**Kick-off: two-axis ball screw linear stage**

We supply motion units to machine builders, who fit them into dispensing, inspection, sorting and transfer machines. They want a ready-built two-axis ball screw stage, with a level axis carrying an upright one, delivered without motors. Plan for 600 a year at a works cost below €1,200.

**Performance**
- Level axis: stroke 200 mm, 500 mm/s, thrust 340 N. Upright axis: stroke 100 mm, 250 mm/s, thrust 680 N.
- Tool load 10 kg, repeatability 0.05 mm.
- 5,000 km of travel on each axis with both rated thrusts acting at the tool.
- It must survive running into either end of travel at full speed and peak motor torque.

**Fits**
- Customers bring 60 mm square servo motors of 200 W, with corners rounded to 5 mm: 0.64 N m rated, 1.9 N m peak, 3,000 rpm, pilot 50 mm, four M5 on a 70 mm circle, shaft 14 x 30 mm.
- Their tool plates have six M6 holes, in two rows 125 mm apart at 55 mm pitch.
- Each axis body is 125 mm wide, the size class that their frames are drawn for.
- Their limit sensors and moving cables need somewhere to mount.

**Room and mass, without motors**
- The bed space is 540 mm long and 190 mm wide. Moving parts may pass the end of the stage's fixed body by 50 mm.
- Height above the bed is at most 560 mm, and mass at most 21 kg.

**Surroundings**
- Clean, dry factory air at 10 to 40 °C, with no washdown. Screws dropped from above must stay off the running parts.
- Greasing must not need any guard or the tool to come off.

**Shop and suppliers**
We have the usual means of a machine maker: saws, turning, milling, grinding, sheet metal work, welding and an assembly floor. Outside firms supply castings, forgings, extrusions, mouldings, heat treatment and finishes, and the motion catalogues are open to us.

**Design reasoning**

**What the motors and the tool ask**

At 3,000 rpm, 500 mm/s needs a lead of 10 mm and 250 mm/s a lead of 5 mm. At 85% efficiency, 0.64 N m gives 2π × 0.64 / 0.010 × 0.85 = 342 N on X and twice that on Z. That just covers both ratings, before drag in the bearings and wipers. A 10 mm lead on both axes would share one screw type, but would halve the Z thrust to 340 N.

The hard load case is not the 10 kg but the rated thrust, because it acts at a tool face well ahead of the X carriage and high above it.

**Stacking the axes in one plane**

Hanging the Z slide on the flank of X would shorten the levers. It would also make the stage at least 125 + 90 = 215 mm wide, and the bed gives 190. So Z stands over X in the same centre plane, on an upright bolted to the X carriage. The widest pieces are then the two plates under the upright, at 168 mm.

The upright's front face stands 40 mm ahead of the carriage's middle, which puts the tool face 130 mm ahead. With the carriage on its buffers, the tool face passes the blank end by 29 mm. An upright at the foot's front edge would pass it by 59 mm, over the 50 allowed.

**One section, two lengths**

Both slides use the same base, cover and carriage profiles, and the same bearing blocks, end plates and motor flanges. Identical slides would be cheaper still, but a Z slide as long as X makes the stage 605 mm high. I cut the bases to 464 and 364 mm instead, and the stage is 505 mm high.

The profiles are extruded aluminium. An X base milled from solid starts as 125 x 53.5 x 464 mm, or 8.4 kg, to leave about 2.3 kg. At 600 stages a year the shop uses some 500 m of base profile, enough to carry a die, and the cost aim settles it. The mill then cuts only the underside, seats, shoulders, ends, holes and one shallow pocket.

**Guides under an overhung tool**

Each slide has two size 15 profile rails, 75 mm apart, with two blocks a rail at 76 mm. Rated Z thrust puts 680/4 + 680 × 130 / (2 × 76) = 752 N on an X block, and the moved weight without the tool brings that to about 830 N. Rated X thrust at the top of the Z stroke acts 283 mm above the X screw and adds 340 × 283 / (2 × 76) = 633 N. Both together make about 1,460 N. With 11.4 kN blocks and a load factor of 1.5, life is (11,400 / 2,190)³ × 50 = 7,000 km. The 10 kg tool, taken at the tool face, adds 100/4 + 100 × 130 / (2 × 76) = 111 N, which leaves about 5,700 km.

A 200 mm carriage would spread the blocks and lower these loads, but the X slide would grow to 548 mm on a 540 mm bed. The carriage stays at 140 mm.

**Holding the screw without play**

The screws are rolled, 16 mm, class C7. Repeatability depends on play rather than on lead error, so ground screws would spend money on the wrong thing. At the motor end, two 7201 B angular contact bearings sit back to back, preloaded by an M12 x 1 lock nut. Their 12 mm bore takes the thickest journal that a 16 mm screw yields. At the blank end, a 6000 bearing slides in its seat. Over 20 K the aluminium base outgrows the steel screw by 0.011 × 0.37 × 20 = 0.08 mm, which a second fixed bearing would turn into load.

The nut centres itself on the screw before its flange is tightened. Its seat is 28.3 mm for a 28 mm body, so it can float 0.15 mm each way.

**A carriage that reaches round its cover**

Bellows would close the sides, but they wear and add cost, and the air is clean. A rigid cover spans from end plate to motor flange. The carriage passes through a 6.5 mm slot on each side and rises in two ears, whose tops lie 3 mm above the cover and carry the six M6 of the tool pattern. The gap between cover and wall, seen from above, is 1 mm, so a screw dropped straight down stays out.

**The bracket**

An adapter plate and a foot lie on the X ears, and the upright stands on the foot. All three are 13 mm plate in 6061, milled. In steel they would weigh 6.9 kg instead of 2.4 kg, and the stage would reach 23 kg.

About the upright's foot, the thrusts make 340 × 208 + 680 × 96.5 = 136 N m. Screws in a 13 mm edge have a lever of 6.5 mm, so they would share 21 kN. A gusset behind, screwed down 76.5 mm further back, cuts the pull to 1.8 kN over two screws. It is a sawn length of hollow triangular profile, with both bearing faces milled in one set-up.

**Motor seat and coupling**

One drive housing holds both the bearing seat and the 50 mm motor pilot, bored from the same foot. The jaw coupling between them takes up what misalignment is left. A key reaches its clamp screws through the side slot.

**Grease, sensors and cables**

Three nipples on the right ear feed the nut, the front blocks and the rear blocks through drilled ways. A T-slot along each side of the base takes M3 square nuts for sensors, and the ears have M4 holes for flags. The foot has M4 threads along both sides for a cable chain's bracket. The stage carries no cables or hoses of its own.

**Running into the ends**

Two polyurethane buffers on each carriage end meet a bearing block 6 mm past the stroke. On Z, 1.9 N m makes 2π × 1.9 / 0.005 = 2.4 kN. Pushed suddenly against a spring, that about doubles, and the moving masses bring it to an estimated 6 kN. I estimate a squeeze of 6.8 mm, and metal meets after 8.

**Order of assembly and service**

Rails, blocks and carriage go into the base first, then the drive housing with its bearings. The screw enters from the open blank end. The carriage runs up to the fixed bearing, and a long bit tightens the nut's screws. The floating support, end plate, coupling, cover and motor flange follow. Foot and adapter are screwed to the X ears before the Z slide is hung, because it covers two of their screws. The gusset goes on last, because it hides two of the screws that hold Z.

**Check against the brief**

- Strokes and speeds: met at 200 and 100 mm, and 500 and 250 mm/s.
- Thrusts: missed by estimate, narrowly except upward, to be tested. Drag of about 0.04 N m in bearings and wipers takes 21 and 43 N from the 342 and 684 N, which leaves about 320 and 640 N at rated torque. Upward, the 120 N of tool and Z carriage leave 520 N of the 640 N. The full thrusts take 0.64 + 0.04 = 0.68 N m, 680 N upward at the tool about 0.79 N m, and a shorter lead would miss the speed. Question to the buyer: may they be limited to part of each cycle, so that the effective torque stays within 0.64 N m?
- Tool load of 10 kg: met in thrust, since tool and Z carriage weigh about 120 N against the 640 N left after drag. The permitted overhang is still to be tested.
- Repeatability of 0.05 mm: to be tested; I expect about 0.03. The screws' ordering data don't limit the nut's play yet, and must.
- Life of 5,000 km: met by calculation. The guides reach 5,700 km with the tool's weight, and the Z screw (13,500 / 1,020)³ × 5 = 11,600 km. Of the Z fixed bearings, one takes the whole thrust, 1,020 N with the load factor of 1.5. At 40° contact that counts as 0.57 × 1,020 = 580 N, and a rating of 7 kN gives (7,000 / 580)³ × 5 = 8,800 km. With the 120 N of tool and carriage on top, the load counts as 0.57 × 1.5 × 800 = 684 N, which still leaves about 5,400 km. A preload above about 800 / 2.83 = 283 N would add to that load, so the bearing order has to cap it. A 7001 pair, with 30° contact and about 5.4 kN, would last only (5,400 / 775)³ × 5 = 1,700 km.
- Running into the ends: to be tested, above all the floating support with its end plate, and the fixed bearings, since the turning masses drive most of the 6 kN through the screw.
- Motor, tool pattern and 125 mm body: met, with a 50 mm pilot, four M5 on a 70 mm circle and a 14 mm coupling bore; six M6 in rows 125 mm apart at 55 mm pitch; and bases 125 mm wide.
- Sensor and cable mounts: met.
- Bed space: met, 488 x 168 mm of 540 x 190 mm, with 29 mm of overhang of the 50 allowed. Height: met, 505 mm of 560 mm.
- Mass: 18.8 kg by estimate, to be weighed.
- Temperature: expansion is met by the sliding bearing. From 10 to 40 °C it shifts by 0.011 × 0.37 × 30 = 0.12 mm, and the screw's tail has 1 mm free.
- Dropped screws: met for a straight fall. The side slots stay open to fine dust.
- Greasing: met, with cover and tool in place.
- Volume of 600 a year: served by the shared profiles and pieces.
- Cost: not costed; the works cost must be worked out against the €1,200 before release. Shared profiles, rolled screws and the rigid cover serve it.
- Power loss: safe only with a braked Z motor. A loaded Z axis runs down without power, so its motor needs a brake. It could crush a hand, so our order sheet and fitting instructions must demand a power-off brake of at least 0.2 N m, twice the 120 × 0.005 / 2π = 0.1 N m of tool and carriage. Before that motor comes off, the carriage must stand on its lower buffers.

Weak spots I accept:
- The rail seats must be level within 0.02 mm, which calls for inspection of every base.
- The bed screws are reached only with the X cover slid out.

**Thrusts that wait for the buyer**

The model that follows has no cure for the missed thrusts yet. That holds up only the printed ratings, until the buyer has answered.

design.py (build123d, millimetres) builds the pieces and their assembly, and ends with product, the parts list, where each made piece names the folder of its shop programs. Its other words: bodies: what moves as one, the first standing still; joins: how the copies of a body hold; joints: a tree, each at 0 in the pose drawn; flexible: thin and springy; stops: copies that meet at the end of a range; couples: gears, screws, belts and cables; order: each copy with the way it comes from, and how far; show: about six seconds of the product at work; stands: false if it is held, hung or bolted down; mounted: what a wall, door or bench holds; carries: the load of its use; yearly: how many are made in a year; spec: the ratings, loads, sizes and flows of such a product; tools: tool points with their payload; unit: two parts of one bought reducer or screw; tolerances: datums, sizes and fits that matter, by piece. Part 1 of 2:

FILE: design.py
"""Two-axis ball screw stage, type 125: a lying slide (X) carries a standing slide (Z). This is the bare version, without motors.

Within a slide, x runs across, y from the blank end toward the motor, and z up from the mounting face.
"""

import math

from build123d import *


# ---- Standard sizes: ISO 261 threads, ISO 273 clearance holes, ISO 4762, ISO 7380 and ISO 10642 heads
PITCH = {3: 0.5, 4: 0.7, 5: 0.8, 6: 1}
CLEAR = {3: 3.4, 4: 4.5, 5: 5.5, 6: 6.6}
CBORE = {3: 6, 4: 7.5, 6: 11}
HEAD = {3: (5.5, 2.5), 4: (7, 3), 5: (8.5, 4), 6: (10, 5)}  # diameter, key
SUNK_HEAD = {4: (8.96, 2.5)}
BUTTON_D, BUTTON_H = 10.5, 3.3  # M6
M6_SINK = 6.5  # depth of an M6 counterbore
BREAK = 0.5  # chamfer on plates' edges and on the mouths of seats
MOUTH = 0.3  # chamfer on tapped and reamed holes
PLAY = 0.04  # comes off a spigot that centres
DOWEL, DOWEL_TIGHT, DOWEL_FREE, DOWEL_LENGTH = 6, 5.98, 6.02, 16  # an m6 pin, the hole that holds it and the one that it slips into
DOWEL_DRILL = 5.8  # ahead of the reamer
DOWEL_SLOT = (8, DOWEL + PLAY)  # length and width of the seat of each second dowel
SET_PLAY = 0.1  # of the floating support, between the rails' shoulders and behind its tongue
GAP = 1  # between the carriage and the cover, the walls and the blocks

# ---- The two slides
STROKE = {"X": 200, "Z": 100}
LEAD = {"X": 10, "Z": 5}
SET_AT = {"X": 134, "Z": 42}  # each carriage's place in its stroke, from the blank end
OVERRUN = 6  # from each end of the stroke to the buffers; a limit switch stops X from full speed in 5.2
DEAD_LENGTH = 264  # of a base, beyond its stroke
LENGTH = {axis: stroke + DEAD_LENGTH for axis, stroke in STROKE.items()}  # of base and cover
AXIS_Z = 41  # height of the screw, and of the motor's pocket

# ---- Base
WIDTH = 125
WALL_EDGE, WALL_TOP = 48, 53.5  # the wall's top slopes up between these heights
WALL_CREST = 57.5  # where the slope ends
WALL = 6
SEAT_Z, LEDGE_Z = 12, 15  # the rails' seats, and the wall's foot, which is their shoulder and takes the end screws
CHANNEL_X, CHANNEL_Z = 28, 10  # the floor between the seats
STOP_X, STOP_Z, STOP_R = 26, 7, 11  # a pocket in that floor stops the floating support's tongue
SLOT_Z, SLOT_MOUTH, SLOT_LIP = 9.5, 4, 1.5  # T-slot for the sensors
SLOT_WIDE, SLOT_DEEP = 6, 4  # its room for M3 square nuts to DIN 562
GROOVE_Z, GROOVE_WIDE = 18.5, 1.4  # the fine V-groove above it
MOUNT_X, MOUNT_FIRST, MOUNT_PITCH, MOUNT_SINK = 14, 40, 50, 4  # two rows of floor holes for M6
BASE_DOWELS = (28, 128)
END_THREAD = 13  # depth of the M6 threads in the ends

# ---- Cover
HEIGHT, CROWN_X = 87, 29
COVER_X, COVER_EAVES, COVER_HEM = 55.5, 81, 60
COVER_WALL = 2.5
PORT_X, PORT_Z = 47, 79  # M3 screw ports
PORT_BOSS, PORT_SLIT, PORT_THREAD = 7, 1.3, 10

# ---- End plate and motor flange. The flange of X is that of Z
PLATE = 12
PLATE_X = 56  # half width beside the cover
LOW_SCREWS, HIGH_SCREWS = (49.5, 10), (41, 57)  # M6, into the base and into the bearing blocks
PORT_SINK = 4
POCKET, POCKET_DEEP, LOBE = 74, 7, 13  # the motor's square flange lies in this pocket and its four lobes
PILOT, MOTOR_CIRCLE = 50, 70  # face of a 60 mm servo motor: pilot 50 H7, four M5 on a circle of 70
NOSE, NOSE_SHORT = 56, 0.3  # the drive housing's nose centres the flange, and ends short of the motor's seat

# ---- Guides: profile rail size 15 to ISO 12090, with two blocks a rail
# Either rated thrust at the tool puts 830 N on an X block: 38,000 km at a load factor of 1.5, and 7,000 km under both at once.
RAIL_X, RAIL_FROM, RAIL_SHORT = 37.5, 15, 104  # the rail starts RAIL_FROM into the base, and is RAIL_SHORT shorter
RAIL_W, RAIL_H, RAIL_WAIST, RAIL_PITCH, RAIL_END, RAIL_SINK = 15, 15, 11, 60, 6, 5.3
BLOCK_W, BLOCK_H, BLOCK_GAP, BLOCK_LENGTH, BLOCK_STEEL = 34, 28, 4.3, 61.4, 39.4
BLOCK_HOLES, BLOCK_THREAD = 26, 5
BLOCK_PORT, BLOCK_PAD = 25, 9  # the top grease port lies in a pad on one end cap, which faces the carriage's middle
BLOCK_Y = 38  # from the carriage's middle
SHOULDER_X = RAIL_X + RAIL_W / 2

# ---- Ball screw and flanged nut to DIN 69051, with the ends machined and the grease port drilled to order
SCREW_D = 16
NUT_D, NUT_LENGTH = 28, {"X": 57, "Z": 50}
FLANGE_D, FLANGE_T, FLANGE_FLATS, FLANGE_CIRCLE = 48, 10, 40, 38  # its flats pass between the guide blocks
FLANGE_ANGLES = (45, 90, 135, 225, 270, 315)
OIL_ANGLE, OIL_PORT = 67.5, 2  # the grease port, in the face on which the flange seats
JOURNAL, JOURNAL_LENGTH, LOCK_THREAD, LOCK_PITCH = 12, 37, 11, 1  # fixed end, with M12 x 1
STUB, STUB_LENGTH = 10, 12  # seat of the coupling
TAIL, TAIL_LENGTH = 10, 11  # floating end
TAIL_KEY, TAIL_SOCKET = 5, 6  # a hexagon socket in it holds the screw while the lock nut is tightened
CLIP_GROOVE, CLIP_SLOT, CLIP_T = 9.6, 1.1, 1  # DIN 471

# ---- Carriage
CARRIAGE = 140
EAR_IN, EAR_OUT, EAR_TOP, EAR_FOOT, EAR_CHAMFER = 57.5, 68, 90, 52, 1.5
EAR_X, EAR_PITCH = 62.5, 55  # tool face: six M6
EAR_THREAD = 14
FLAG_Z, FLAG_PITCH = 68.5, 15  # two M4 for a sensor flag
DECK_Z, WING_Z, SADDLE_Z = COVER_HEM - GAP, WALL_TOP + GAP, SEAT_Z + BLOCK_H
FLANK_X = WIDTH / 2 - WALL - GAP  # half width between the walls
HUMP_X, HUMP_Z = 45, 66  # the deck rises under the cover
DATUM_X, DATUM = RAIL_X - BLOCK_W / 2, 4  # a milled shoulder of this height locates the two left blocks
BOSS_X, BOSS_Z = DATUM_X - GAP, 17  # the nut's boss hangs between the blocks
TUNNEL = 26  # the screw's way through the boss
NUT_BORE, NUT_SEAT = 28.3, 50  # the nut centres itself on the screw in this bore before its flange is tightened
RECESS_X, RECESS_Y = 51, 62  # each end is cut back between the ears, for the buffers
NOTCH_X, NUT_Y, NUT_THREAD = 20.5, -54, 12  # room for the nut's flange, which faces the blank end
BLOCK_GRIP = 11.5  # under the heads of the blocks' screws
# A crash at full speed and peak torque squeezes the buffers by 5.6 on X and 6.8 on Z, and metal meets after 8.
BUFFER_D, BUFFER, BUFFER_STUD, BUFFER_THREAD, BUFFER_AT = 20, 15, 10, 12, (36, 54)

# ---- Greasing, with cover and tool in place: three nipples on the right ear feed the nut, the front blocks and the rear blocks
NIPPLE_SEAT, NIPPLE_DRILLED = 7, 8.5  # for nipples M6 to DIN 71412 A
PORT_Y, NUT_FEED_Y = BLOCK_Y - BLOCK_PORT, -34
FEED, FEED_Z = 2.5, (WING_Z + DECK_Z) / 2  # the ways through the wing, and those to the ports
GALLERY, GALLERY_Z, GALLERY_SLOPE = 5, 60.5, 12  # drilled from under the ears, the galleries meet at this height over the screw
PLUG, PLUG_THREAD, PLUG_SUNK = 6, 7.5, 1  # M6 set screws close them; a slanted one is sunk, and its thread is that much deeper
O_RING, O_RING_CORD, O_RING_SEAT, O_RING_DEEP = 2.5, 1.5, 5.6, 1.2  # one seals each port, squeezed by a fifth

# ---- Grease nipple
GREASE_NIPPLE_D = 6  # thread, major diameter
GREASE_NIPPLE_DEEP = 5.5  # length of the thread
GREASE_NIPPLE_AF = 7  # hexagon, across flats
GREASE_NIPPLE_BODY = 3  # height of the hexagon
GREASE_NIPPLE_ANGLE = 0  # the head's lean from the thread's axis
GREASE_NIPPLE_Z = 3  # height at which the head's axis leaves the thread's
GREASE_NIPPLE_OUT = 0  # along the head's axis to its foot
GREASE_NIPPLE_HEAD = 6.5  # diameter of the head's bead, which the coupler grips

# ---- Bearing blocks, and what they hold
BEARING_W, FIXED_D = 10, 32  # ISO 15: 7201, each of the fixed pair
FLOATING_W, FLOATING_D = 8, 26  # ISO 15: 6000
BEARER_X = 46.5  # half width of both blocks
SUPPORT, SUPPORT_TOP, SUPPORT_KNEES, SUPPORT_SCREW_X = 12, 63, (19, 25), 32.5
REGISTER_X = SHOULDER_X - SET_PLAY / 2
TONGUE_X, TONGUE_ROOT = 12, 17
HOUSING, HOUSING_TOP, BEARING_WALL, MOTOR_WALL = 86, 71, 25, 15
CHAMBER_X, CHEEK, CHAMBER_Z, CHAMBER_R = 19, 5, 23, 8.5
CHEEK_Z = 50  # over the cheeks, a hex key reaches the coupling's screws through the side slot
REBATE_X, REBATE_Z = SHOULDER_X - GAP, LEDGE_Z + GAP
HOUSING_SCREW_X, HOUSING_SCREWS_AT, HOUSING_DOWELS_AT = 36, (35, 61), 48
BEARINGS_AT, SHOULDER_D = 2, 27.5  # the pair lies this deep in the housing, against a shoulder of this bore
PILOT_DEEP, PASSAGE, MOTOR_THREAD, FRONT_THREAD = 9, 34, 9.5, 10
RETAINER, RETAINER_T, RETAINER_R, RETAINER_HOLES = (40, 46), 5, 4, (28, 34)  # across and up; it passes between the guide blocks
RETAINER_DRAW, RETAINER_SPIGOT, RETAINER_BORE, RETAINER_RELIEF = 0.5, 31.7, 18, 1.5  # DRAW: it stands off, so that it clamps the rings
COLLAR_D, COLLAR_BORE, COLLAR = 17, 12.1, 4
LOCK_FLATS, LOCK_FACE, LOCK, LOCK_BEVEL = 19, 18, 8, 30  # FACE: what the turned bevel leaves of each face
SET_SCREW = 4
COUPLING_D, HUB, JAW_ROOM, MOTOR_SHAFT = 30, 11.5, 12, 14  # a motor shaft of 14 x 30 ends 2 short of the spider
CLAMP_X, CLAMP_SEAT, CLAMP_SLIT = 11, 3.5, 1.2
TAIL_AT = 4  # the floating bearing lies this deep in its support
SLOT_NUT, SLOT_NUT_T, SLOT_NUTS = 5.5, 1.8, 6
SLOT_NUTS_AT = {"X": (406, 9), "Z": (SLOT_NUT / 2, SLOT_NUT)}  # first nut and pitch; on Z they lie on the end plate

# ---- Adapter plate and bracket
TABLE_W, SLAB, TABLE_CORNER = 168, 13, 1.5  # both plates are as long as the carriage
CHAIN_X, CHAIN_AT = 75.5, (38, 49.5, 61)  # M4 for a drag chain's bracket
TABLE_DOWEL, EAR_DOWEL, FOOT_DOWEL = 30, 10, 8  # two long dowels locate both plates on the X ears: length, depth in ear and foot
UPRIGHT_AT, UPRIGHT_H, UPRIGHT_CORNER = -40, 167, 3  # its front face, from the carriage's middle
UPRIGHT_SCREWS, UPRIGHT_DOWEL_X, UPRIGHT_THREAD = (-50, -16, 16, 50), 33, 12
UPRIGHT_ROWS = 3  # of the Z base's floor holes
Z_LIFT = 1  # the Z slide hangs this far above the foot
GUSSET, GUSSET_W, GUSSET_LEG, GUSSET_WEB = 96, 84, 7, 5
GUSSET_X, GUSSET_AT, GUSSET_ACCESS = 22, 70, 20

UP, DOWN, FORE, AFT, LEFT, RIGHT = (0, 0, 1), (0, 0, -1), (0, -1, 0), (0, 1, 0), (-1, 0, 0), (1, 0, 0)
SIDES = (-1, 1)
STANDING = (Align.CENTER, Align.CENTER, Align.MIN)
HANGING = (Align.CENTER, Align.CENTER, Align.MAX)


# ---- Sections, as corners (x, z, radius). A stock is what the extrusion leaves on a face for the mill.
def mirrored(half):
    return half + [(-x, z, r) for x, z, r in reversed(half)]


def base_section(stock=0):
    side = WIDTH / 2
    lip, back = side - SLOT_LIP, side - SLOT_DEEP
    slot = [(side, SLOT_MOUTH / 2), (lip, SLOT_MOUTH / 2), (lip, SLOT_WIDE / 2), (back, SLOT_WIDE / 2)]
    return mirrored([
        (side, -stock, 0.5 if stock else 0),
        *[(x, SLOT_Z - z, 0.4) for x, z in slot], *[(x, SLOT_Z + z, 0.4) for x, z in reversed(slot)],
        (side, GROOVE_Z - GROOVE_WIDE / 2, 0), (side - GROOVE_WIDE / 2, GROOVE_Z, 0), (side, GROOVE_Z + GROOVE_WIDE / 2, 0),
        (side, WALL_EDGE, 3), (WALL_CREST, WALL_TOP, 1), (side - WALL, WALL_TOP, 0.5), (side - WALL, LEDGE_Z, 1.5),
        (SHOULDER_X + BREAK, LEDGE_Z, 0), (SHOULDER_X - stock, LEDGE_Z - BREAK - stock, 0), (SHOULDER_X - stock, SEAT_Z + stock, 0),
        (CHANNEL_X, SEAT_Z + stock, 0), (CHANNEL_X, CHANNEL_Z, 0.5),
    ])


def cover_section():
    pitch = math.atan2(HEIGHT - COVER_EAVES, COVER_X - CROWN_X)
    inner = COVER_X - COVER_WALL
    under = COVER_EAVES + COVER_WALL * (math.tan(pitch) - 1 / math.cos(pitch))
    half = [(CROWN_X, HEIGHT, 15), (COVER_X, COVER_EAVES, 4), (COVER_X, COVER_HEM, 0.8), (inner, COVER_HEM, 0.8),
            (inner, under, 1.5), (CROWN_X - COVER_WALL * math.tan(pitch / 2), HEIGHT - COVER_WALL, 15 - COVER_WALL)]
    return mirrored(half)


def stop_pocket():
    """In the base's floor, open to its blank end, as corners (x, y, radius)."""
    return mirrored([(STOP_X, -GAP, 0), (STOP_X, SUPPORT + SET_PLAY, STOP_R)])


def carriage_section(stock=0):
    top, saddle, slope = EAR_TOP + stock, SADDLE_Z - stock, WALL_CREST + BREAK
    both_sides = mirrored([
        (FLANK_X, saddle, 0), (FLANK_X, WING_Z, 0.8), (slope, WING_Z, 1), (slope + WING_Z - EAR_FOOT, EAR_FOOT, 2), (EAR_OUT, EAR_FOOT, 3),
        (EAR_OUT, EAR_TOP - EAR_CHAMFER, 0), (EAR_OUT - EAR_CHAMFER - stock, top, 0), (EAR_IN, top, 0), (EAR_IN, DECK_Z, 1),
        (HUMP_X, DECK_Z, 1), (HUMP_X, HUMP_Z, 2),
    ])
    shoulder = [(-DATUM_X - stock, saddle, 0), (-DATUM_X - stock, SADDLE_Z - DATUM + stock, 0), (-BOSS_X, SADDLE_Z - DATUM - GAP, 0)]
    return both_sides + shoulder + [(-BOSS_X, BOSS_Z, 1.5), (BOSS_X, BOSS_Z, 1.5), (BOSS_X, saddle, 0)]


def plate_outline():
    return mirrored([(WIDTH / 2, 0, 2), (WIDTH / 2, WALL_EDGE, 3), (PLATE_X, WALL_TOP, 9), (PLATE_X, COVER_EAVES, 3), (CROWN_X, HEIGHT, 10)])


def support_outline():
    return mirrored([(TONGUE_X, STOP_Z + GAP, 1), (TONGUE_ROOT, SEAT_Z, 10), (REGISTER_X, SEAT_Z, 1), (REGISTER_X, SUPPORT_KNEES[0], 10),
                     (BEARER_X, SUPPORT_KNEES[1], 10), (BEARER_X, SUPPORT_TOP, 4)])


def table_outline():
    x, y, c = TABLE_W / 2, CARRIAGE / 2, TABLE_CORNER
    return mirrored([(x - c, -y, 0), (x, c - y, 0), (x, y - c, 0), (x - c, y, 0)])


def upright_outline():
    x, c = WIDTH / 2, UPRIGHT_CORNER
    return mirrored([(x, 0, 0), (x, UPRIGHT_H - c, 0), (x - c, UPRIGHT_H, 0)])


def gusset_section(stock=0):
    """The outside and the hollow, as corners (y, z, radius)."""
    reach = GUSSET - GUSSET_WEB * math.sqrt(2)
    return ([(-stock, -stock, 1), (GUSSET, -stock, stock), (GUSSET, GUSSET_LEG, 2), (GUSSET_LEG, GUSSET, 2), (-stock, GUSSET, stock)],
            [(GUSSET_LEG, GUSSET_LEG, 2), (reach, GUSSET_LEG, 1), (GUSSET_LEG, reach, 1)])


def outline(corners):
    """A sketch through the corners, each rounded to its radius."""
    with BuildSketch(mode=Mode.PRIVATE) as sketch:
        Polygon(*[corner[:2] for corner in corners], align=None)
        for radius in sorted({r for _, _, r in corners if r}):
            spots = [corner[:2] for corner in corners if corner[2] == radius]
            fillet([v for v in sketch.vertices() if any(math.dist((v.X, v.Y), spot) < 1e-6 for spot in spots)], radius)
    return sketch.sketch


def cover_sketch():
    """The cover's section with its two open screw ports."""
    with BuildSketch(mode=Mode.PRIVATE) as sketch:
        add(outline(cover_section()))
        ports = [(s * PORT_X, PORT_Z) for s in SIDES]
        with Locations(*ports):
            Circle(PORT_BOSS / 2)
        fillet([v for v in sketch.vertices() if any(abs(math.dist((v.X, v.Y), port) - PORT_BOSS / 2) < 1e-6 for port in ports)
                and v.Y > PORT_Z + 0.01], 0.5)
        with Locations(*ports):
            Circle((3 - PITCH[3]) / 2, mode=Mode.SUBTRACT)
            Rectangle(PORT_SLIT, PORT_BOSS, align=(Align.CENTER, Align.MAX), mode=Mode.SUBTRACT)
    return sketch.sketch


# ---- Hole patterns, each in its piece's coordinates
def pair(x, y, z):
    return [(s * x, y, z) for s in SIDES]


def round_axis(circle, angles, y):
    return [(circle / 2 * math.cos(math.radians(a)), y, AXIS_Z + circle / 2 * math.sin(math.radians(a))) for a in angles]


def rail_stations(axis):
    """The screws of a rail, from its middle."""
    count = int((LENGTH[axis] - RAIL_SHORT - 2 * RAIL_END) // RAIL_PITCH) + 1
    return [(k - (count - 1) / 2) * RAIL_PITCH for k in range(count)]


def rail_middle(axis):
    return RAIL_FROM + (LENGTH[axis] - RAIL_SHORT) / 2


def rail_holes(axis):
    return [(s * RAIL_X, rail_middle(axis) + y, SEAT_Z) for s in SIDES for y in rail_stations(axis)]


def mount_holes(axis):
    return [p for y in range(MOUNT_FIRST, LENGTH[axis] - HOUSING, MOUNT_PITCH) for p in pair(MOUNT_X, y, CHANNEL_Z)]


def support_holes(z):
    return pair(SUPPORT_SCREW_X, SUPPORT / 2, z)


def housing_holes(z, start=0):
    return [p for y in HOUSING_SCREWS_AT for p in pair(HOUSING_SCREW_X, start + y, z)]


def housing_dowels(z, start=0):
    return pair(HOUSING_SCREW_X, start + HOUSING_DOWELS_AT, z)


def base_dowels():
    return [(0, y, 0) for y in BASE_DOWELS]


def face_holes(place, y):
    return pair(place[0], y, place[1])


def plate_holes(y):
    return face_holes(LOW_SCREWS, y) + face_holes(HIGH_SCREWS, y)


def motor_holes(y):
    return round_axis(MOTOR_CIRCLE, (45, 135, 225, 315), y)


def retainer_holes(y):
    return [p for s in SIDES for p in pair(RETAINER_HOLES[0] / 2, y, AXIS_Z + s * RETAINER_HOLES[1] / 2)]


def nut_holes(y):
    return round_axis(FLANGE_CIRCLE, FLANGE_ANGLES, y)


def block_holes(z):
    return [(s * RAIL_X + u * BLOCK_HOLES / 2, t * BLOCK_Y + v * BLOCK_HOLES / 2, z) for s in SIDES for u in SIDES for t in SIDES for v in SIDES]


def block_ports(z):
    return [p for t in SIDES for p in pair(RAIL_X, t * PORT_Y, z)]


def nut_port(y):
    return round_axis(FLANGE_CIRCLE, [OIL_ANGLE], y)


def nipple_holes():
    return [(EAR_OUT, y, FEED_Z) for y in (NUT_FEED_Y, -PORT_Y, PORT_Y)]


def galleries():
    """The plugged grease ways, each as its mouth, the way out of it, its depth and its plug's: four for the blocks, and two for the nut."""
    slope = math.radians(GALLERY_SLOPE)

    def slanted(side, y, to_x):
        mouth = (side * FLANK_X, y, GALLERY_Z - FLANK_X * math.tan(slope))
        return mouth, (side * math.cos(slope), 0, -math.sin(slope)), (FLANK_X - to_x) / math.cos(slope) + FEED, PLUG_SUNK

    riser = ((RAIL_X, NUT_FEED_Y, HUMP_Z), UP, HUMP_Z - GALLERY_Z + RAIL_X * math.tan(slope), 0)
    return [*[slanted(s, t * PORT_Y, GAP) for t in SIDES for s in SIDES], slanted(1, NUT_FEED_Y, nut_port(0)[0][0]), riser]


def ear_holes(z):
    return [(s * EAR_X, k * EAR_PITCH, z) for s in SIDES for k in (-1, 0, 1)]


def flag_holes(side):
    return [(side * EAR_OUT, s * FLAG_PITCH / 2, FLAG_Z) for s in SIDES]


def chain_holes():
    return [(s * CHAIN_X, t * y, SLAB) for s in SIDES for t in SIDES for y in CHAIN_AT]


def table_dowels(z):
    return pair(EAR_X, EAR_PITCH / 2, z)


def gusset_holes():
    """Each leg's holes, with the way out of them."""
    return ((pair(GUSSET_X, GUSSET_AT, GUSSET_LEG), UP), (pair(GUSSET_X, GUSSET_LEG, GUSSET_AT), AFT))


def upright_screws(front=0):
    return [(x, front + SLAB / 2, 0) for x in UPRIGHT_SCREWS]


def upright_dowels(front=0, z=0):
    return pair(UPRIGHT_DOWEL_X, front + SLAB / 2, z)


def hanger_holes(y):
    """Where the Z base's floor holes meet the upright."""
    return [(x, y, Z_LIFT + PLATE + along) for x, along, _ in mount_holes("Z")[:2 * UPRIGHT_ROWS]]


def hanger_dowels(y):
    return [(0, y, Z_LIFT + PLATE + along) for along in BASE_DOWELS]


def drilled_depth(m, thread):
    return thread + 3 * PITCH[m]


# ---- Hole features
def facing(places, out):
    return Locations(*[Plane(place, z_dir=out).location for place in places])


def tapped_blind(places, out, m, thread):
    with facing(places, out):
        CounterSinkHole(m / 2, m / 2 + MOUTH, thread, 90)
        Hole((m - PITCH[m]) / 2, drilled_depth(m, thread))


def chamfered(places, out, d, depth, mouth=MOUTH):
    """A reamed or bored seat, or a thread that runs through, with its lead-in."""
    with facing(places, out):
        CounterSinkHole(d / 2, d / 2 + mouth, depth, 90)


def dowel_seats(places, out, depth):
    """A reamed hole for the first dowel, and for the second a slot that points at it."""
    first, second = places
    chamfered([first], out, DOWEL_FREE, depth)
    for grown, deep, taper in ((0, depth, 0), (2 * MOUTH, MOUTH, 45)):
        with BuildSketch(mode=Mode.PRIVATE) as slot:
            SlotOverall(DOWEL_SLOT[0] + grown, DOWEL_SLOT[1] + grown)
        extrude(Plane(second, x_dir=Vector(second) - first, z_dir=-Vector(out)) * slot.sketch, amount=deep, taper=taper, mode=Mode.SUBTRACT)


def countersunk(places, out, m, depth):
    with facing(places, out):
        CounterSinkHole(CLEAR[m] / 2, SUNK_HEAD[m][0] / 2, depth, 90)


def counterbored(places, out, m, sink, depth):
    with facing(places, out):
        CounterBoreHole(CLEAR[m] / 2, CBORE[m] / 2, sink, depth)


def plain(places, out, d, depth):
    with facing(places, out):
        Hole(d / 2, depth)


# ---- Made pieces
def base(axis):
    length = LENGTH[axis]
    with BuildPart() as part:
        extrude(Plane.XZ * outline(base_section()), amount=length, dir=AFT)
        extrude(Plane.XY.offset(STOP_Z) * outline(stop_pocket()), amount=CHANNEL_Z - STOP_Z, dir=UP, mode=Mode.SUBTRACT)
        chamfered(rail_holes(axis), UP, 4, SEAT_Z)
        chamfered(housing_dowels(SEAT_Z, length - HOUSING), UP, DOWEL_TIGHT, SEAT_Z)
        chamfered(support_holes(SEAT_Z) + housing_holes(SEAT_Z, length - HOUSING), UP, 5, SEAT_Z)
        if axis == "X":  # bolted to the bed from inside
            counterbored(mount_holes(axis), UP, 6, MOUNT_SINK, CHANNEL_Z)
        else:  # bolted to the upright from behind
            chamfered(mount_holes(axis), UP, 6, CHANNEL_Z)
        dowel_seats(base_dowels(), DOWN, CHANNEL_Z)
        tapped_blind(face_holes(LOW_SCREWS, 0), FORE, 6, END_THREAD)
        tapped_blind(face_holes(LOW_SCREWS, length), AFT, 6, END_THREAD)
    return part.part


def make_x_base():
    return base("X")


def make_z_base():
    return base("Z")


def cover(axis):
    with BuildPart() as part:
        extrude(Plane.XZ * cover_sketch(), amount=LENGTH[axis], dir=AFT)
        plain(pair(PORT_X, 0, PORT_Z), FORE, 3, PORT_THREAD)
        plain(pair(PORT_X, LENGTH[axis], PORT_Z), AFT, 3, PORT_THREAD)
    return part.part


def make_x_cover():
    return cover("X")


def make_z_cover():
    return cover("Z")


def carriage(axis):
    with BuildPart() as part:
        extrude(Plane.XZ * outline(carriage_section()), amount=CARRIAGE / 2, both=True)
        plain([(0, 0, AXIS_Z)], AFT, TUNNEL, CARRIAGE)
        for y, out, half in ((RECESS_Y, AFT, RECESS_X), (-RECESS_Y, FORE, RECESS_X), (NUT_Y, FORE, NOTCH_X)):
            with Locations(Plane((0, y, AXIS_Z), x_dir=RIGHT, z_dir=out)):
                Box(2 * half, HEIGHT, CARRIAGE / 2, align=STANDING, mode=Mode.SUBTRACT)
        chamfered([(0, NUT_Y, AXIS_Z)], FORE, NUT_BORE, NUT_SEAT, BREAK)
        tapped_blind(nut_holes(NUT_Y), FORE, 5, NUT_THREAD)
        tapped_blind(face_holes(BUFFER_AT, -RECESS_Y), FORE, 6, BUFFER_THREAD)
        tapped_blind(face_holes(BUFFER_AT, RECESS_Y), AFT, 6, BUFFER_THREAD)
        counterbored(block_holes(HUMP_Z), UP, 4, HUMP_Z - SADDLE_Z - BLOCK_GRIP, HUMP_Z - SADDLE_Z)
        tapped_blind(ear_holes(EAR_TOP), UP, 6, EAR_THREAD)
        chamfered(flag_holes(-1), LEFT, 4, EAR_OUT - EAR_IN)
        chamfered(flag_holes(1), RIGHT, 4, EAR_OUT - EAR_IN)
        for mouth, out, depth, sunk in galleries():
            with facing([Vector(mouth) + Vector(out) * sunk], out):
                CounterBoreHole(GALLERY / 2, 6 / 2, 2 * sunk + PLUG_THREAD, sunk + depth)
        chamfered(nipple_holes(), RIGHT, 6, NIPPLE_SEAT)
        plain(nipple_holes(), RIGHT, 6 - PITCH[6], NIPPLE_DRILLED)
        plain(nipple_holes(), RIGHT, FEED, EAR_OUT - RAIL_X + FEED)
        plain(block_ports(SADDLE_Z), DOWN, FEED, FEED_Z - SADDLE_Z)
        with facing(nut_port(NUT_Y), FORE):
            CounterBoreHole(FEED / 2, O_RING_SEAT / 2, O_RING_DEEP, NUT_FEED_Y - NUT_Y)
        if axis == "X":  # it carries the bracket
            chamfered(table_dowels(EAR_TOP), UP, DOWEL_TIGHT, EAR_DOWEL)
            plain(table_dowels(EAR_TOP), UP, DOWEL_DRILL, EAR_DOWEL + GAP)
    return part.part


def make_x_carriage():
    return carriage("X")


def make_z_carriage():
    return carriage("Z")


def make_end_plate():
    with BuildPart() as part:
        extrude(Plane.XZ * outline(plate_outline()), amount=PLATE, dir=AFT)
        chamfer(part.faces().sort_by(Axis.Y)[0].edges(), BREAK)
        counterbored(plate_holes(0), FORE, 6, M6_SINK, PLATE)
        counterbored(pair(PORT_X, 0, PORT_Z), FORE, 3, PORT_SINK, PLATE)
    return part.part


def make_motor_flange():
    with BuildPart() as part:
        extrude(Plane.XZ * outline(plate_outline()), amount=PLATE, dir=AFT)
        chamfer(part.faces().sort_by(Axis.Y)[-1].edges(), BREAK)
        plain([(0, PLATE, AXIS_Z)], AFT, POCKET, POCKET_DEEP)
        plain(motor_holes(PLATE), AFT, LOBE, POCKET_DEEP)
        plain(motor_holes(PLATE), AFT, CLEAR[5], PLATE)
        chamfered([(0, 0, AXIS_Z)], FORE, NOSE, PLATE, BREAK)
        counterbored(plate_holes(PLATE), AFT, 6, M6_SINK, PLATE)
        counterbored(pair(PORT_X, PLATE, PORT_Z), AFT, 3, PORT_SINK, PLATE)
    return part.part


def make_floating_support():
    with BuildPart() as part:
        extrude(Plane.XZ * outline(support_outline()), amount=SUPPORT, dir=AFT)
        chamfer(part.faces().sort_by(Axis.Y)[-1].edges(), BREAK)
        chamfered([(0, SUPPORT, AXIS_Z)], AFT, FLOATING_D, SUPPORT, BREAK)
        chamfered(face_holes(HIGH_SCREWS, SUPPORT), AFT, 6, SUPPORT)
        plain(support_holes(SUPPORT_TOP), UP, CLEAR[5], SUPPORT_TOP - SEAT_Z)
    return part.part


def make_drive_housing():
    chamber = HOUSING - BEARING_WALL - MOTOR_WALL
    nose_end = HOUSING + PLATE - POCKET_DEEP - NOSE_SHORT
    with BuildPart() as part:
        section = mirrored([(REBATE_X, SEAT_Z, 0), (REBATE_X, REBATE_Z, 0), (BEARER_X, REBATE_Z, 0), (BEARER_X, HOUSING_TOP, 0)])
        extrude(Plane.XZ * outline(section), amount=HOUSING, dir=AFT)
        with facing([(0, HOUSING, AXIS_Z)], AFT):
            Cylinder((NOSE - PLAY) / 2, nose_end - HOUSING, align=STANDING)
        chamfer(part.faces().sort_by(Axis.Y)[-1].edges(), BREAK)
        with BuildSketch(Plane.XY.offset(CHAMBER_Z)):  # the coupling's chamber, and a bay for the screws at each side
            with Locations((0, BEARING_WALL + chamber / 2)):
                RectangleRounded(2 * CHAMBER_X, chamber, CHAMBER_R)
                with GridLocations(2 * (CHAMBER_X + CHEEK) + BEARER_X, 0, 2, 1):
                    RectangleRounded(BEARER_X, chamber, CHAMBER_R)
        extrude(amount=CHEEK_Z - CHAMBER_Z, mode=Mode.SUBTRACT)
        with Locations((0, BEARING_WALL + chamber / 2, CHEEK_Z)):
            Box(WIDTH, chamber, HOUSING_TOP - CHEEK_Z, align=STANDING, mode=Mode.SUBTRACT)
        plain(housing_holes(CHAMBER_Z), UP, CLEAR[5], CHAMBER_Z - SEAT_Z)
        dowel_seats(housing_dowels(SEAT_Z), DOWN, CHAMBER_Z - SEAT_Z)
        chamfered([(0, 0, AXIS_Z)], FORE, FIXED_D, BEARINGS_AT + 2 * BEARING_W, BREAK)
        plain([(0, 0, AXIS_Z)], FORE, SHOULDER_D, BEARING_WALL + GAP)
        tapped_blind(retainer_holes(0), FORE, 4, FRONT_THREAD)
        chamfered([(0, nose_end, AXIS_Z)], AFT, PILOT, PILOT_DEEP, BREAK)
        plain([(0, HOUSING, AXIS_Z)], AFT, PASSAGE, MOTOR_WALL + CHAMBER_R / 2)
        tapped_blind(motor_holes(HOUSING), AFT, 5, MOTOR_THREAD)
        chamfered(face_holes(HIGH_SCREWS, HOUSING), AFT, 6, MOTOR_WALL)
    return part.part


def make_bearing_retainer():
    high = RETAINER_T + RETAINER_DRAW + BEARINGS_AT
    with BuildPart() as part:
        with BuildSketch():
            RectangleRounded(*RETAINER, RETAINER_R)
        extrude(amount=RETAINER_T)
        Cylinder(RETAINER_SPIGOT / 2, high, align=STANDING)
        chamfer(part.faces().sort_by(Axis.Z)[-1].edges(), MOUTH)
        with Locations((0, 0, high)):
            CounterBoreHole(RETAINER_BORE / 2, SHOULDER_D / 2, RETAINER_RELIEF)
        countersunk([(x, z - AXIS_Z, 0) for x, _, z in retainer_holes(0)], DOWN, 4, RETAINER_T)
    return part.part


def make_spacer_collar():
    with BuildPart() as part:
        Cylinder(COLLAR_D / 2, COLLAR, align=STANDING)
        Hole(COLLAR_BORE / 2)
        chamfer(part.edges().filter_by(GeomType.CIRCLE), MOUTH)
    return part.part


def make_lock_nut():
    with BuildPart() as part:
        with BuildSketch():
            RegularPolygon(LOCK_FLATS / 2, 6, major_radius=False)
        extrude(amount=LOCK)
        with BuildSketch(Plane.XZ):
            bore, face, rim = JOURNAL / 2, LOCK_FACE / 2, LOCK_FLATS * 2 / 3
            bevel = (rim - face) * math.tan(math.radians(LOCK_BEVEL))
            Polygon((bore + MOUTH, 0), (face, 0), (rim, bevel), (rim, LOCK - bevel), (face, LOCK), (bore + MOUTH, LOCK),
                    (bore, LOCK - MOUTH), (bore, MOUTH), align=None)
        revolve(axis=Axis.Z, mode=Mode.INTERSECT)
        plain([(0, -LOCK_FLATS / 2, LOCK / 2)], FORE, 3, LOCK_FLATS / 2)
    return part.part


def make_adapter_plate():
    with BuildPart() as part:
        extrude(outline(table_outline()), amount=SLAB, dir=UP)
        chamfer(part.edges().group_by(Axis.Z)[0] + part.edges().group_by(Axis.Z)[-1], BREAK)
        plain(ear_holes(SLAB), UP, CLEAR[6], SLAB)
        dowel_seats(table_dowels(0), DOWN, SLAB)
    return part.part


def make_bracket_foot():
    with BuildPart() as part:
        extrude(outline(table_outline()), amount=SLAB, dir=UP)
        chamfer(part.edges().group_by(Axis.Z)[0] + part.edges().group_by(Axis.Z)[-1], BREAK)
        counterbored(ear_holes(SLAB), UP, 6, M6_SINK, SLAB)
        chamfered(chain_holes(), UP, 4, SLAB)
        chamfered(pair(GUSSET_X, UPRIGHT_AT + SLAB + GUSSET_AT, SLAB), UP, 6, SLAB)
        counterbored(upright_screws(UPRIGHT_AT), DOWN, 6, M6_SINK, SLAB)
        dowel_seats(table_dowels(0), DOWN, FOOT_DOWEL)
        plain(table_dowels(0)[:1], DOWN, DOWEL_DRILL, FOOT_DOWEL + GAP)
        dowel_seats(upright_dowels(UPRIGHT_AT, SLAB), UP, SLAB)
    return part.part


def make_bracket_upright():
    with BuildPart() as part:
        extrude(Plane.XZ * outline(upright_outline()), amount=SLAB, dir=AFT)
        chamfer(part.edges().group_by(Axis.Y)[0] + part.edges().group_by(Axis.Y)[-1], BREAK)
        counterbored(hanger_holes(SLAB), AFT, 6, M6_SINK, SLAB)
        chamfered(hanger_dowels(0), FORE, DOWEL_TIGHT, SLAB)
        chamfered(pair(GUSSET_X, SLAB, GUSSET_AT), AFT, 6, SLAB)
        tapped_blind(upright_screws(), DOWN, 6, UPRIGHT_THREAD)
        chamfered(upright_dowels(), DOWN, DOWEL_TIGHT, UPRIGHT_THREAD)
    return part.part


def make_gusset():
    outside, hollow = gusset_section()
    with BuildPart() as part:
        extrude(Plane.YZ * (outline(outside) - outline(hollow)), amount=GUSSET_W / 2, both=True)
        for places, out in gusset_holes():  # the holes' play lets both milled faces seat
            counterbored(places, out, 6, BUTTON_H, GUSSET_LEG)
            with facing(places, out):
                Cylinder(GUSSET_ACCESS / 2, GUSSET, align=STANDING, mode=Mode.SUBTRACT)  # the driver's way through the web
    return part.part


# ---- Bought pieces
def rail_section(play=0):
    w, waist = RAIL_W / 2 + play, RAIL_WAIST / 2 + play
    return mirrored([(w, -play, 0), (w, RAIL_H * 0.45, 0), (waist, RAIL_H * 0.58, 0), (waist, RAIL_H * 0.68, 0), (w, RAIL_H * 0.8, 0),
                     (w, RAIL_H * 0.95 + play, 0), (w - RAIL_H * 0.05, RAIL_H + play, 0)])


def rail(axis):
    with BuildPart() as part:
        extrude(Plane.XZ * outline(rail_section()), amount=(LENGTH[axis] - RAIL_SHORT) / 2, both=True)
        counterbored([(0, y, RAIL_H) for y in rail_stations(axis)], UP, 4, RAIL_SINK, RAIL_H)
    return part.part


def make_x_rail():
    return rail("X")


def make_z_rail():
    return rail("Z")


def make_guide_block():
    """It runs on preloaded balls, which are drawn as a gap round the rail"""
    with BuildPart() as part:
        with Locations((0, 0, BLOCK_GAP)):
            Box(BLOCK_W, BLOCK_STEEL, BLOCK_H - BLOCK_GAP, align=STANDING)
            chamfer(part.edges().filter_by(Axis.Y).group_by(Axis.Z)[-1], BREAK)
            Box(BLOCK_W - 1, BLOCK_LENGTH, BLOCK_H - BLOCK_GAP - 1, align=STANDING)  # end caps with their seals
        with Locations((0, -BLOCK_PORT, BLOCK_H)):
            Cylinder(BLOCK_PAD / 2, 1, align=HANGING)
            CounterBoreHole(OIL_PORT / 2, O_RING_SEAT / 2, O_RING_DEEP, BLOCK_H - RAIL_H)
        extrude(Plane.XZ * outline(rail_section(0.15)), amount=BLOCK_LENGTH, both=True, mode=Mode.SUBTRACT)
        with Locations((0, 0, BLOCK_H)), GridLocations(BLOCK_HOLES, BLOCK_HOLES, 2, 2):
            Hole(2, BLOCK_THREAD)
    return part.part


def thread_length(axis):
    return LENGTH[axis] - HOUSING + BEARINGS_AT - COLLAR - TAIL_AT - FLOATING_W


def ball_screw(axis):
    """Its shoulder at the fixed end lies on z = 0. The ball track is drawn as a plain cylinder"""
    length = thread_length(axis)
    with BuildPart() as part:
        Cylinder(SCREW_D / 2, length, align=STANDING)
        chamfer(part.edges().filter_by(GeomType.CIRCLE), 0.8)
        Cylinder(JOURNAL / 2, JOURNAL_LENGTH, align=HANGING)
        chamfer(part.faces().sort_by(Axis.Z)[0].edges(), BREAK)
        Cylinder(STUB / 2, JOURNAL_LENGTH + STUB_LENGTH, align=HANGING)
        Cylinder(TAIL / 2, length + TAIL_LENGTH, align=STANDING)
        ends = part.edges().filter_by(GeomType.CIRCLE).sort_by(Axis.Z)
        chamfer([ends[0], ends[-1]], BREAK)
        for z, d, wide in ((length + FLOATING_W, CLIP_GROOVE, CLIP_SLOT), (LOCK_THREAD - JOURNAL_LENGTH, JOURNAL - 1.4 * LOCK_PITCH, 1.5 * LOCK_PITCH)):
            with BuildSketch(Plane.XY.offset(z)):  # the circlip's groove, and the thread's run-out
                Circle(SCREW_D / 2)
                Circle(d / 2, mode=Mode.SUBTRACT)
            extrude(amount=wide, mode=Mode.SUBTRACT)
        with BuildSketch(Plane.XY.offset(length + TAIL_LENGTH)):
            RegularPolygon(TAIL_KEY / 2, 6, major_radius=False)
        extrude(amount=-TAIL_SOCKET, mode=Mode.SUBTRACT)
    return part.part


def make_x_ball_screw():
    return ball_screw("X")


def make_z_ball_screw():
    return ball_screw("Z")


def ball_nut(axis):
    """The face on which its flange seats lies on z = 0."""
    body = NUT_LENGTH[axis] - FLANGE_T
    with BuildPart() as part:
        Cylinder(FLANGE_D / 2, FLANGE_T, align=HANGING)
        Box(FLANGE_FLATS, FLANGE_D, FLANGE_T, align=HANGING, mode=Mode.INTERSECT)
        with Locations(*[(x, z - AXIS_Z) for x, _, z in nut_holes(0)]):
            Hole(CLEAR[5] / 2)
        Cylinder(NUT_D / 2, body, align=STANDING)
        chamfer(part.faces().sort_by(Axis.Z)[-1].edges(), 0.8)
        Hole(SCREW_D / 2)
        with Locations((0, 0, -FLANGE_T), (0, 0, body)):  # seats of the wipers
            Hole(SCREW_D / 2 + 3, 1)
        port = Vector(FLANGE_CIRCLE / 2, 0, 0).rotate(Axis.Z, -OIL_ANGLE)
        with Locations(port):  # the grease way: into the flange, and on to the balls
            Cylinder(OIL_PORT / 2, FLANGE_T / 2 + OIL_PORT, align=HANGING, mode=Mode.SUBTRACT)
        with facing([(0, 0, -FLANGE_T / 2)], port):
            Cylinder(OIL_PORT / 3, FLANGE_CIRCLE / 2, align=STANDING, mode=Mode.SUBTRACT)
    return part.part


def make_x_ball_nut():
    return ball_nut("X")


def make_z_ball_nut():
    return ball_nut("Z")


def inner_ring(bore, width):
    with BuildPart() as part:
        Cylinder(bore / 2 + 2.55, width, align=STANDING)
        Hole(bore / 2)
    return part.part


def outer_ring(bore, outside, width):
    """Balls, cage and seals are drawn as part of it"""
    with BuildPart() as part:
        Cylinder(outside / 2, width, align=STANDING)
        Hole(bore / 2 + 2.65)
        with Locations((0, 0, 0), (0, 0, width)):
            Hole(outside / 2 - 2.4, 0.3)
    return part.part


def make_fixed_bearing_inner_ring():
    return inner_ring(JOURNAL, BEARING_W)


def make_fixed_bearing_outer_ring():
    return outer_ring(JOURNAL, FIXED_D, BEARING_W)


def make_floating_bearing_inner_ring():
    return inner_ring(TAIL, FLOATING_W)


def make_floating_bearing_outer_ring():
    return outer_ring(TAIL, FLOATING_D, FLOATING_W)


def make_circlip():
    inner, band, lug, gap, eye = CLIP_GROOVE / 2, 1.8, 3.3, 2.4, 1.5
    with BuildPart() as part:
        with BuildSketch():
            with Locations((0, 0.2 * band)):
                Circle(inner + 0.8 * band)
            Rectangle(gap + 4 * eye, inner + lug, align=(Align.CENTER, Align.MAX))
            Circle(inner + lug, mode=Mode.INTERSECT)
            Circle(inner, mode=Mode.SUBTRACT)
            Rectangle(gap, inner + 2 * lug, align=(Align.CENTER, Align.MAX), mode=Mode.SUBTRACT)
            with PolarLocations(inner + lug - eye, 2, 246, 48, endpoint=True):
                Circle(eye / 2, mode=Mode.SUBTRACT)
        extrude(amount=CLIP_T)
    return part.part


def fingers(inner, start, count, angle):
    """The jaws of a hub, or the legs of the spider."""
    with BuildSketch(mode=Mode.PRIVATE) as sketch:
        spread = COUPLING_D * math.tan(math.radians(angle / 2))
        with PolarLocations(0, count, start):
            Polygon((inner / 2, -spread * inner / 2 / COUPLING_D), (COUPLING_D, -spread), (COUPLING_D, spread), (inner / 2, spread * inner / 2 / COUPLING_D), align=None)
        Circle(COUPLING_D / 2, mode=Mode.INTERSECT)
        Circle(inner, mode=Mode.SUBTRACT)
    return sketch.sketch


def hub(bore):
    with BuildPart() as part:
        Cylinder(COUPLING_D / 2, HUB, align=STANDING)
        chamfered([(0, 0, 0)], DOWN, bore, HUB, BREAK)
        Box(COUPLING_D, CLAMP_SLIT, HUB, align=(Align.MIN, Align.CENTER, Align.MIN), mode=Mode.SUBTRACT)
        with facing([(CLAMP_X, -CLAMP_SEAT, HUB / 2)], FORE):
            Cylinder(CBORE[3] / 2, COUPLING_D, align=STANDING, mode=Mode.SUBTRACT)
            Hole(CLEAR[3] / 2, CLAMP_SEAT)
            Hole(1.5, COUPLING_D)
        extrude(Plane.XY.offset(HUB) * fingers(8, 60, 3, 36), amount=JAW_ROOM - 1, dir=UP)
    return part.part


def make_coupling_screw_hub():
    return hub(STUB)


def make_coupling_motor_hub():
    return hub(MOTOR_SHAFT)


def make_coupling_spider():
    """Its legs are crowned and preloaded, and pips keep the hubs apart; it is drawn plain"""
    with BuildPart() as part:
        Cylinder(7.8, JAW_ROOM, align=STANDING)
        extrude(fingers(7, 30, 6, 24), amount=JAW_ROOM, dir=UP)
        Hole(STUB / 2)
    return part.part


def make_buffer():
    with BuildPart() as part:
        Cylinder(BUFFER_D / 2, BUFFER, align=STANDING)
        fillet(part.faces().sort_by(Axis.Z)[-1].edges(), 2)
        Cylinder(3, BUFFER_STUD, align=HANGING)
        chamfer(part.faces().sort_by(Axis.Z)[0].edges(), BREAK)
    return part.part


def make_grease_nipple_nipple():
    lean = math.radians(GREASE_NIPPLE_ANGLE)
    along = (math.sin(lean), 0, math.cos(lean))
    with BuildPart() as nipple:
        Cylinder(GREASE_NIPPLE_D / 2, GREASE_NIPPLE_DEEP, align=(Align.CENTER, Align.CENTER, Align.MAX))
        chamfer(nipple.edges().group_by(Axis.Z)[0], 0.6)
        with BuildSketch():
            RegularPolygon(GREASE_NIPPLE_AF / 2, 6, major_radius=False, rotation=30)  # a flat faces +x
        extrude(amount=GREASE_NIPPLE_BODY)
        with BuildSketch(Plane(origin=(0, 0, GREASE_NIPPLE_Z), x_dir=(along[2], 0, -along[0]), z_dir=(0, -1, 0))):  # half the head
            f = GREASE_NIPPLE_OUT
            Polygon((0, 0), (3, 0), (3, f), (2.45, f + 1.4), (2.45, f + 2.8), (GREASE_NIPPLE_HEAD / 2, f + 3.8), (GREASE_NIPPLE_HEAD / 2, f + 4.9), (1.6, f + 7.5), (0, f + 7.5), align=None)
        revolve(axis=Axis((0, 0, GREASE_NIPPLE_Z), along))
        with Locations(Plane(origin=(0, 0, GREASE_NIPPLE_Z), x_dir=(along[2], 0, -along[0]), z_dir=along).offset(GREASE_NIPPLE_OUT + 7.5)):
            Cylinder(1, 1, mode=Mode.SUBTRACT)
            with Locations((0, 0, -0.9)):
                Sphere(0.9)  # the ball that closes it
        with Locations((0, 0, -GREASE_NIPPLE_DEEP)):
            Cylinder(1.25, GREASE_NIPPLE_DEEP + GREASE_NIPPLE_Z, align=(Align.CENTER, Align.CENTER, Align.MIN), mode=Mode.SUBTRACT)
    return nipple.part


def make_gallery_plug():
    with BuildPart() as part:
        Cylinder(3, PLUG, align=HANGING)
        chamfer(part.faces().sort_by(Axis.Z)[0].edges(), 0.6)
        with BuildSketch():
            RegularPolygon(1.5, 6, major_radius=False)
        extrude(amount=-2.3, mode=Mode.SUBTRACT)
    return part.part


def make_port_o_ring():
    with BuildPart() as part:
        Torus((O_RING + O_RING_CORD) / 2, O_RING_CORD / 2)
    return part.part


def make_set_screw():
    """M3 with a brass tip, which lies on z = 0."""
    with BuildPart() as part:
        with Locations((0, 0, 0.7)):
            Cylinder(1.5, SET_SCREW - 0.7, align=STANDING)
        chamfer(part.edges().filter_by(GeomType.CIRCLE), MOUTH)
        Cylinder(0.7, 0.7, align=STANDING)
        with BuildSketch(Plane.XY.offset(SET_SCREW)):
            RegularPolygon(0.75, 6, major_radius=False)
        extrude(amount=-1.5, mode=Mode.SUBTRACT)
    return part.part


def make_slot_nut():
    with BuildPart() as part:
        Box(SLOT_NUT, SLOT_NUT, SLOT_NUT_T, align=HANGING)
        Hole(1.5)
    return part.part


def make_cap_screw(m, length):
    head, key = HEAD[m]
    with BuildPart() as part:
        Cylinder(head / 2, m, align=STANDING)
        chamfer(part.faces().sort_by(Axis.Z)[-1].edges(), m / 12)
        Cylinder(m / 2, length, align=HANGING)
        chamfer(part.faces().sort_by(Axis.Z)[0].edges(), 0.6 * PITCH[m])
        with BuildSketch(Plane.XY.offset(m)):
            RegularPolygon(key / 2, 6, major_radius=False)
        extrude(amount=-0.55 * m, mode=Mode.SUBTRACT)
    return part.part


def make_countersunk_screw(m, length):
    head, key = SUNK_HEAD[m]
    with BuildPart() as part:
        Cone(m / 2, head / 2, (head - m) / 2, align=HANGING)
        Cylinder(m / 2, length, align=HANGING)
        chamfer(part.faces().sort_by(Axis.Z)[0].edges(), 0.6 * PITCH[m])
        with BuildSketch():
            RegularPolygon(key / 2, 6, major_radius=False)
        extrude(amount=-0.44 * m, mode=Mode.SUBTRACT)
    return part.part


def make_button_screw(length):
    """M6"""
    rim, crown, key = 0.5, 2.1, 4
    with BuildPart() as part:
        with BuildSketch(Plane.XZ):
            with BuildLine():
                Polyline((crown, BUTTON_H), (0, BUTTON_H), (0, 0), (BUTTON_D / 2, 0), (BUTTON_D / 2, rim))
                RadiusArc((BUTTON_D / 2, rim), (crown, BUTTON_H), -BUTTON_D / 2)
            make_face()
        revolve(axis=Axis.Z)
        Cylinder(3, length, align=HANGING)
        chamfer(part.faces().sort_by(Axis.Z)[0].edges(), 0.6)
        with BuildSketch(Plane.XY.offset(BUTTON_H)):
            RegularPolygon(key / 2, 6, major_radius=False)
        extrude(amount=-2.1, mode=Mode.SUBTRACT)
    return part.part


def make_dowel(length):
    with BuildPart() as part:
        Cylinder(DOWEL / 2, length, align=STANDING)
        chamfer(part.edges().filter_by(GeomType.CIRCLE), DOWEL / 10)
    return part.part


# ---- Places
AXES = ("X", "Z")
TURNS = {UP: (0, 0, 0), DOWN: (180, 0, 0), FORE: (90, 0, 0), AFT: (-90, 0, 0), LEFT: (0, -90, 0), RIGHT: (0, 90, 0)}
CARRIAGE_AT = {axis: SUPPORT + BUFFER + RECESS_Y + OVERRUN + SET_AT[axis] for axis in AXES}  # along its base
ADAPTER = Location((0, PLATE + CARRIAGE_AT["X"], EAR_TOP))
FOOT = ADAPTER * Location((0, 0, SLAB))
UPRIGHT = FOOT * Location((0, UPRIGHT_AT, SLAB))
CORNER = UPRIGHT * Location((0, SLAB, 0))
BASES = {"X": Location((0, PLATE, 0)), "Z": UPRIGHT * Location((0, 0, Z_LIFT + PLATE), TURNS[FORE])}
ENDS = {axis: BASES[axis] * Location((0, LENGTH[axis], 0)) for axis in AXES}
HOUSINGS = {axis: ENDS[axis] * Location((0, -HOUSING, 0)) for axis in AXES}
CARRIAGES = {axis: BASES[axis] * Location((0, CARRIAGE_AT[axis], 0)) for axis in AXES}
NUTS = {axis: CARRIAGES[axis] * Location((0, NUT_Y, AXIS_Z), TURNS[AFT]) for axis in AXES}

# Along the screw, from the drive housing's front face
SHOULDER_Y = BEARINGS_AT - COLLAR
OUTER_COLLAR_Y = BEARINGS_AT + 2 * BEARING_W
LOCK_Y = OUTER_COLLAR_Y + COLLAR
SPIDER_Y = SHOULDER_Y + JOURNAL_LENGTH + STUB_LENGTH
RETAINER_Y = -RETAINER_T - RETAINER_DRAW


def at(frame, places, out=UP):
    return [frame * Location(place, TURNS[out]) for place in places]


def both(frames, places, out=UP):
    """The same places on the X slide, then on the Z slide."""
    return [spot for axis in AXES for spot in at(frames[axis], places, out)]


def on_screw(*ys):
    return [(0, y, AXIS_Z) for y in ys]


def rail_screws(axis):
    return at(BASES[axis], [(x, y, z + RAIL_H - RAIL_SINK) for x, y, z in rail_holes(axis)])


def guide_blocks(axis):
    return [CARRIAGES[axis] * Location((s * RAIL_X, t * BLOCK_Y, SEAT_Z), (0, 0, 0 if t > 0 else 180)) for s in SIDES for t in SIDES]


def plugs(axis):
    return [CARRIAGES[axis] * Plane(Vector(mouth) - Vector(out) * sunk, z_dir=out).location for mouth, out, _, sunk in galleries()]


def slot_nuts(axis):
    first, pitch = SLOT_NUTS_AT[axis]
    drop = (SLOT_WIDE - SLOT_NUT) / 2 if axis == "X" else 0  # they lie on the slot's floor
    return at(BASES[axis], [((SLOT_LIP + SLOT_DEEP - SLOT_NUT_T - WIDTH) / 2, first + k * pitch, SLOT_Z - drop) for k in range(SLOT_NUTS)], LEFT)

if __name__ == "__main__":
    end_plate, motor_flange = make_end_plate(), make_motor_flange()
    support, housing, retainer = make_floating_support(), make_drive_housing(), make_bearing_retainer()
    collar, lock_nut, set_screw, circlip = make_spacer_collar(), make_lock_nut(), make_set_screw(), make_circlip()
    x_rail, z_rail, block = make_x_rail(), make_z_rail(), make_guide_block()
    fixed_inner, fixed_outer = make_fixed_bearing_inner_ring(), make_fixed_bearing_outer_ring()
    floating_inner, floating_outer = make_floating_bearing_inner_ring(), make_floating_bearing_outer_ring()
    screw_hub, spider, motor_hub = make_coupling_screw_hub(), make_coupling_spider(), make_coupling_motor_hub()
    buffer, nipple, plug, o_ring = make_buffer(), make_grease_nipple_nipple(), make_gallery_plug(), make_port_o_ring()
    slot_nut, dowel, table_dowel = make_slot_nut(), make_dowel(DOWEL_LENGTH), make_dowel(TABLE_DOWEL)
    m3x10, m3x16, m4x16 = make_cap_screw(3, 10), make_cap_screw(3, 16), make_cap_screw(4, 16)
    m5x20, m5x60, m6x16, m6x30 = make_cap_screw(5, 20), make_cap_screw(5, 60), make_cap_screw(6, 16), make_cap_screw(6, 30)
    retainer_screw, gusset_screw = make_countersunk_screw(4, 12), make_button_screw(16)
    screw_hubs = both(HOUSINGS, on_screw(SPIDER_Y - HUB), AFT)
    motor_hubs = [spot * Location((0, 0, 2 * HUB + JAW_ROOM), (0, 180, 0)) for spot in screw_hubs]
    lock_nuts = both(HOUSINGS, on_screw(LOCK_Y), AFT)

    assembly = Compound(children=[
        BASES["X"] * make_x_base(),  # X base-1
        BASES["Z"] * make_z_base(),  # Z base-1
        BASES["X"] * make_x_cover(),  # X cover-1
        BASES["Z"] * make_z_cover(),  # Z cover-1
        CARRIAGES["X"] * make_x_carriage(),  # X carriage-1
        CARRIAGES["Z"] * make_z_carriage(),  # Z carriage-1
        *[spot * end_plate for spot in both(BASES, [(0, -PLATE, 0)])],  # End plate
        *[spot * motor_flange for spot in ENDS.values()],  # Motor flange
        *[spot * support for spot in BASES.values()],  # Floating support
        *[spot * housing for spot in HOUSINGS.values()],  # Drive housing
        *[spot * retainer for spot in both(HOUSINGS, on_screw(RETAINER_Y), AFT)],  # Bearing retainer
        *[spot * collar for spot in both(HOUSINGS, on_screw(SHOULDER_Y, OUTER_COLLAR_Y), AFT)],  # Spacer collar
        *[spot * lock_nut for spot in lock_nuts],  # Lock nut
        ADAPTER * make_adapter_plate(),  # Adapter plate-1
        FOOT * make_bracket_foot(),  # Bracket foot-1
        UPRIGHT * make_bracket_upright(),  # Bracket upright-1
        CORNER * make_gusset(),  # Gusset-1
        *[spot * x_rail for spot in at(BASES["X"], pair(RAIL_X, rail_middle("X"), SEAT_Z))],  # X rail
        *[spot * z_rail for spot in at(BASES["Z"], pair(RAIL_X, rail_middle("Z"), SEAT_Z))],  # Z rail
        *[spot * block for spot in guide_blocks("X")],  # X guide block
        *[spot * block for spot in guide_blocks("Z")],  # Z guide block
        HOUSINGS["X"] * Location((0, SHOULDER_Y, AXIS_Z), TURNS[FORE]) * make_x_ball_screw(),  # X ball screw-1
        HOUSINGS["Z"] * Location((0, SHOULDER_Y, AXIS_Z), TURNS[FORE]) * make_z_ball_screw(),  # Z ball screw-1
        NUTS["X"] * make_x_ball_nut(),  # X ball nut-1
        NUTS["Z"] * make_z_ball_nut(),  # Z ball nut-1
        *[spot * fixed_inner for spot in both(HOUSINGS, on_screw(BEARINGS_AT, BEARINGS_AT + BEARING_W), AFT)],  # Fixed bearing inner ring
        *[spot * fixed_outer for spot in both(HOUSINGS, on_screw(BEARINGS_AT, BEARINGS_AT + BEARING_W), AFT)],  # Fixed bearing outer ring
        *[spot * floating_inner for spot in both(BASES, on_screw(TAIL_AT), AFT)],  # Floating bearing inner ring
        *[spot * floating_outer for spot in both(BASES, on_screw(TAIL_AT), AFT)],  # Floating bearing outer ring
        *[spot * circlip for spot in both(BASES, on_screw(TAIL_AT), FORE)],  # Circlip
        *[spot * Location((0, -JOURNAL / 2, LOCK / 2), TURNS[FORE]) * set_screw for spot in lock_nuts],  # Set screw
        *[spot * screw_hub for spot in screw_hubs],  # Coupling screw hub
        *[spot * spider for spot in both(HOUSINGS, on_screw(SPIDER_Y), AFT)],  # Coupling spider
        *[spot * motor_hub for spot in motor_hubs],  # Coupling motor hub
        *[spot * Location((CLAMP_X, -CLAMP_SEAT, HUB / 2), TURNS[FORE]) * m3x10 for spot in screw_hubs + motor_hubs],  # Clamp screw
        *[spot * buffer for spot in both(CARRIAGES, face_holes(BUFFER_AT, -RECESS_Y), FORE)],  # Buffer
        *[spot * buffer for spot in both(CARRIAGES, face_holes(BUFFER_AT, RECESS_Y), AFT)],  # Buffer
        *[spot * nipple for spot in both(CARRIAGES, nipple_holes(), RIGHT)],  # Grease nipple
        *[spot * plug for spot in plugs("X") + plugs("Z")],  # Gallery plug
        *[spot * o_ring for spot in both(CARRIAGES, block_ports(SADDLE_Z - O_RING_DEEP / 2))],  # Port O-ring
        *[spot * o_ring for spot in both(CARRIAGES, nut_port(NUT_Y + O_RING_DEEP / 2), FORE)],  # Port O-ring
        *[spot * slot_nut for spot in slot_nuts("X") + slot_nuts("Z")],  # Slot nut
        *[spot * m4x16 for spot in rail_screws("X")],  # X rail screw
        *[spot * m4x16 for spot in rail_screws("Z")],  # Z rail screw
        *[spot * m4x16 for spot in both(CARRIAGES, block_holes(SADDLE_Z + BLOCK_GRIP))],  # Block screw
        *[spot * m5x20 for spot in both(CARRIAGES, nut_holes(NUT_Y - FLANGE_T), FORE)],  # Nut screw
        *[spot * retainer_screw for spot in both(HOUSINGS, retainer_holes(RETAINER_Y), FORE)],  # Retainer screw
        *[spot * m5x20 for spot in both(HOUSINGS, housing_holes(CHAMBER_Z))],  # Housing screw
        *[spot * m5x60 for spot in both(BASES, support_holes(SUPPORT_TOP))],  # Support screw
        *[spot * m6x16 for spot in both(BASES, plate_holes(M6_SINK - PLATE), FORE)],  # End plate screw
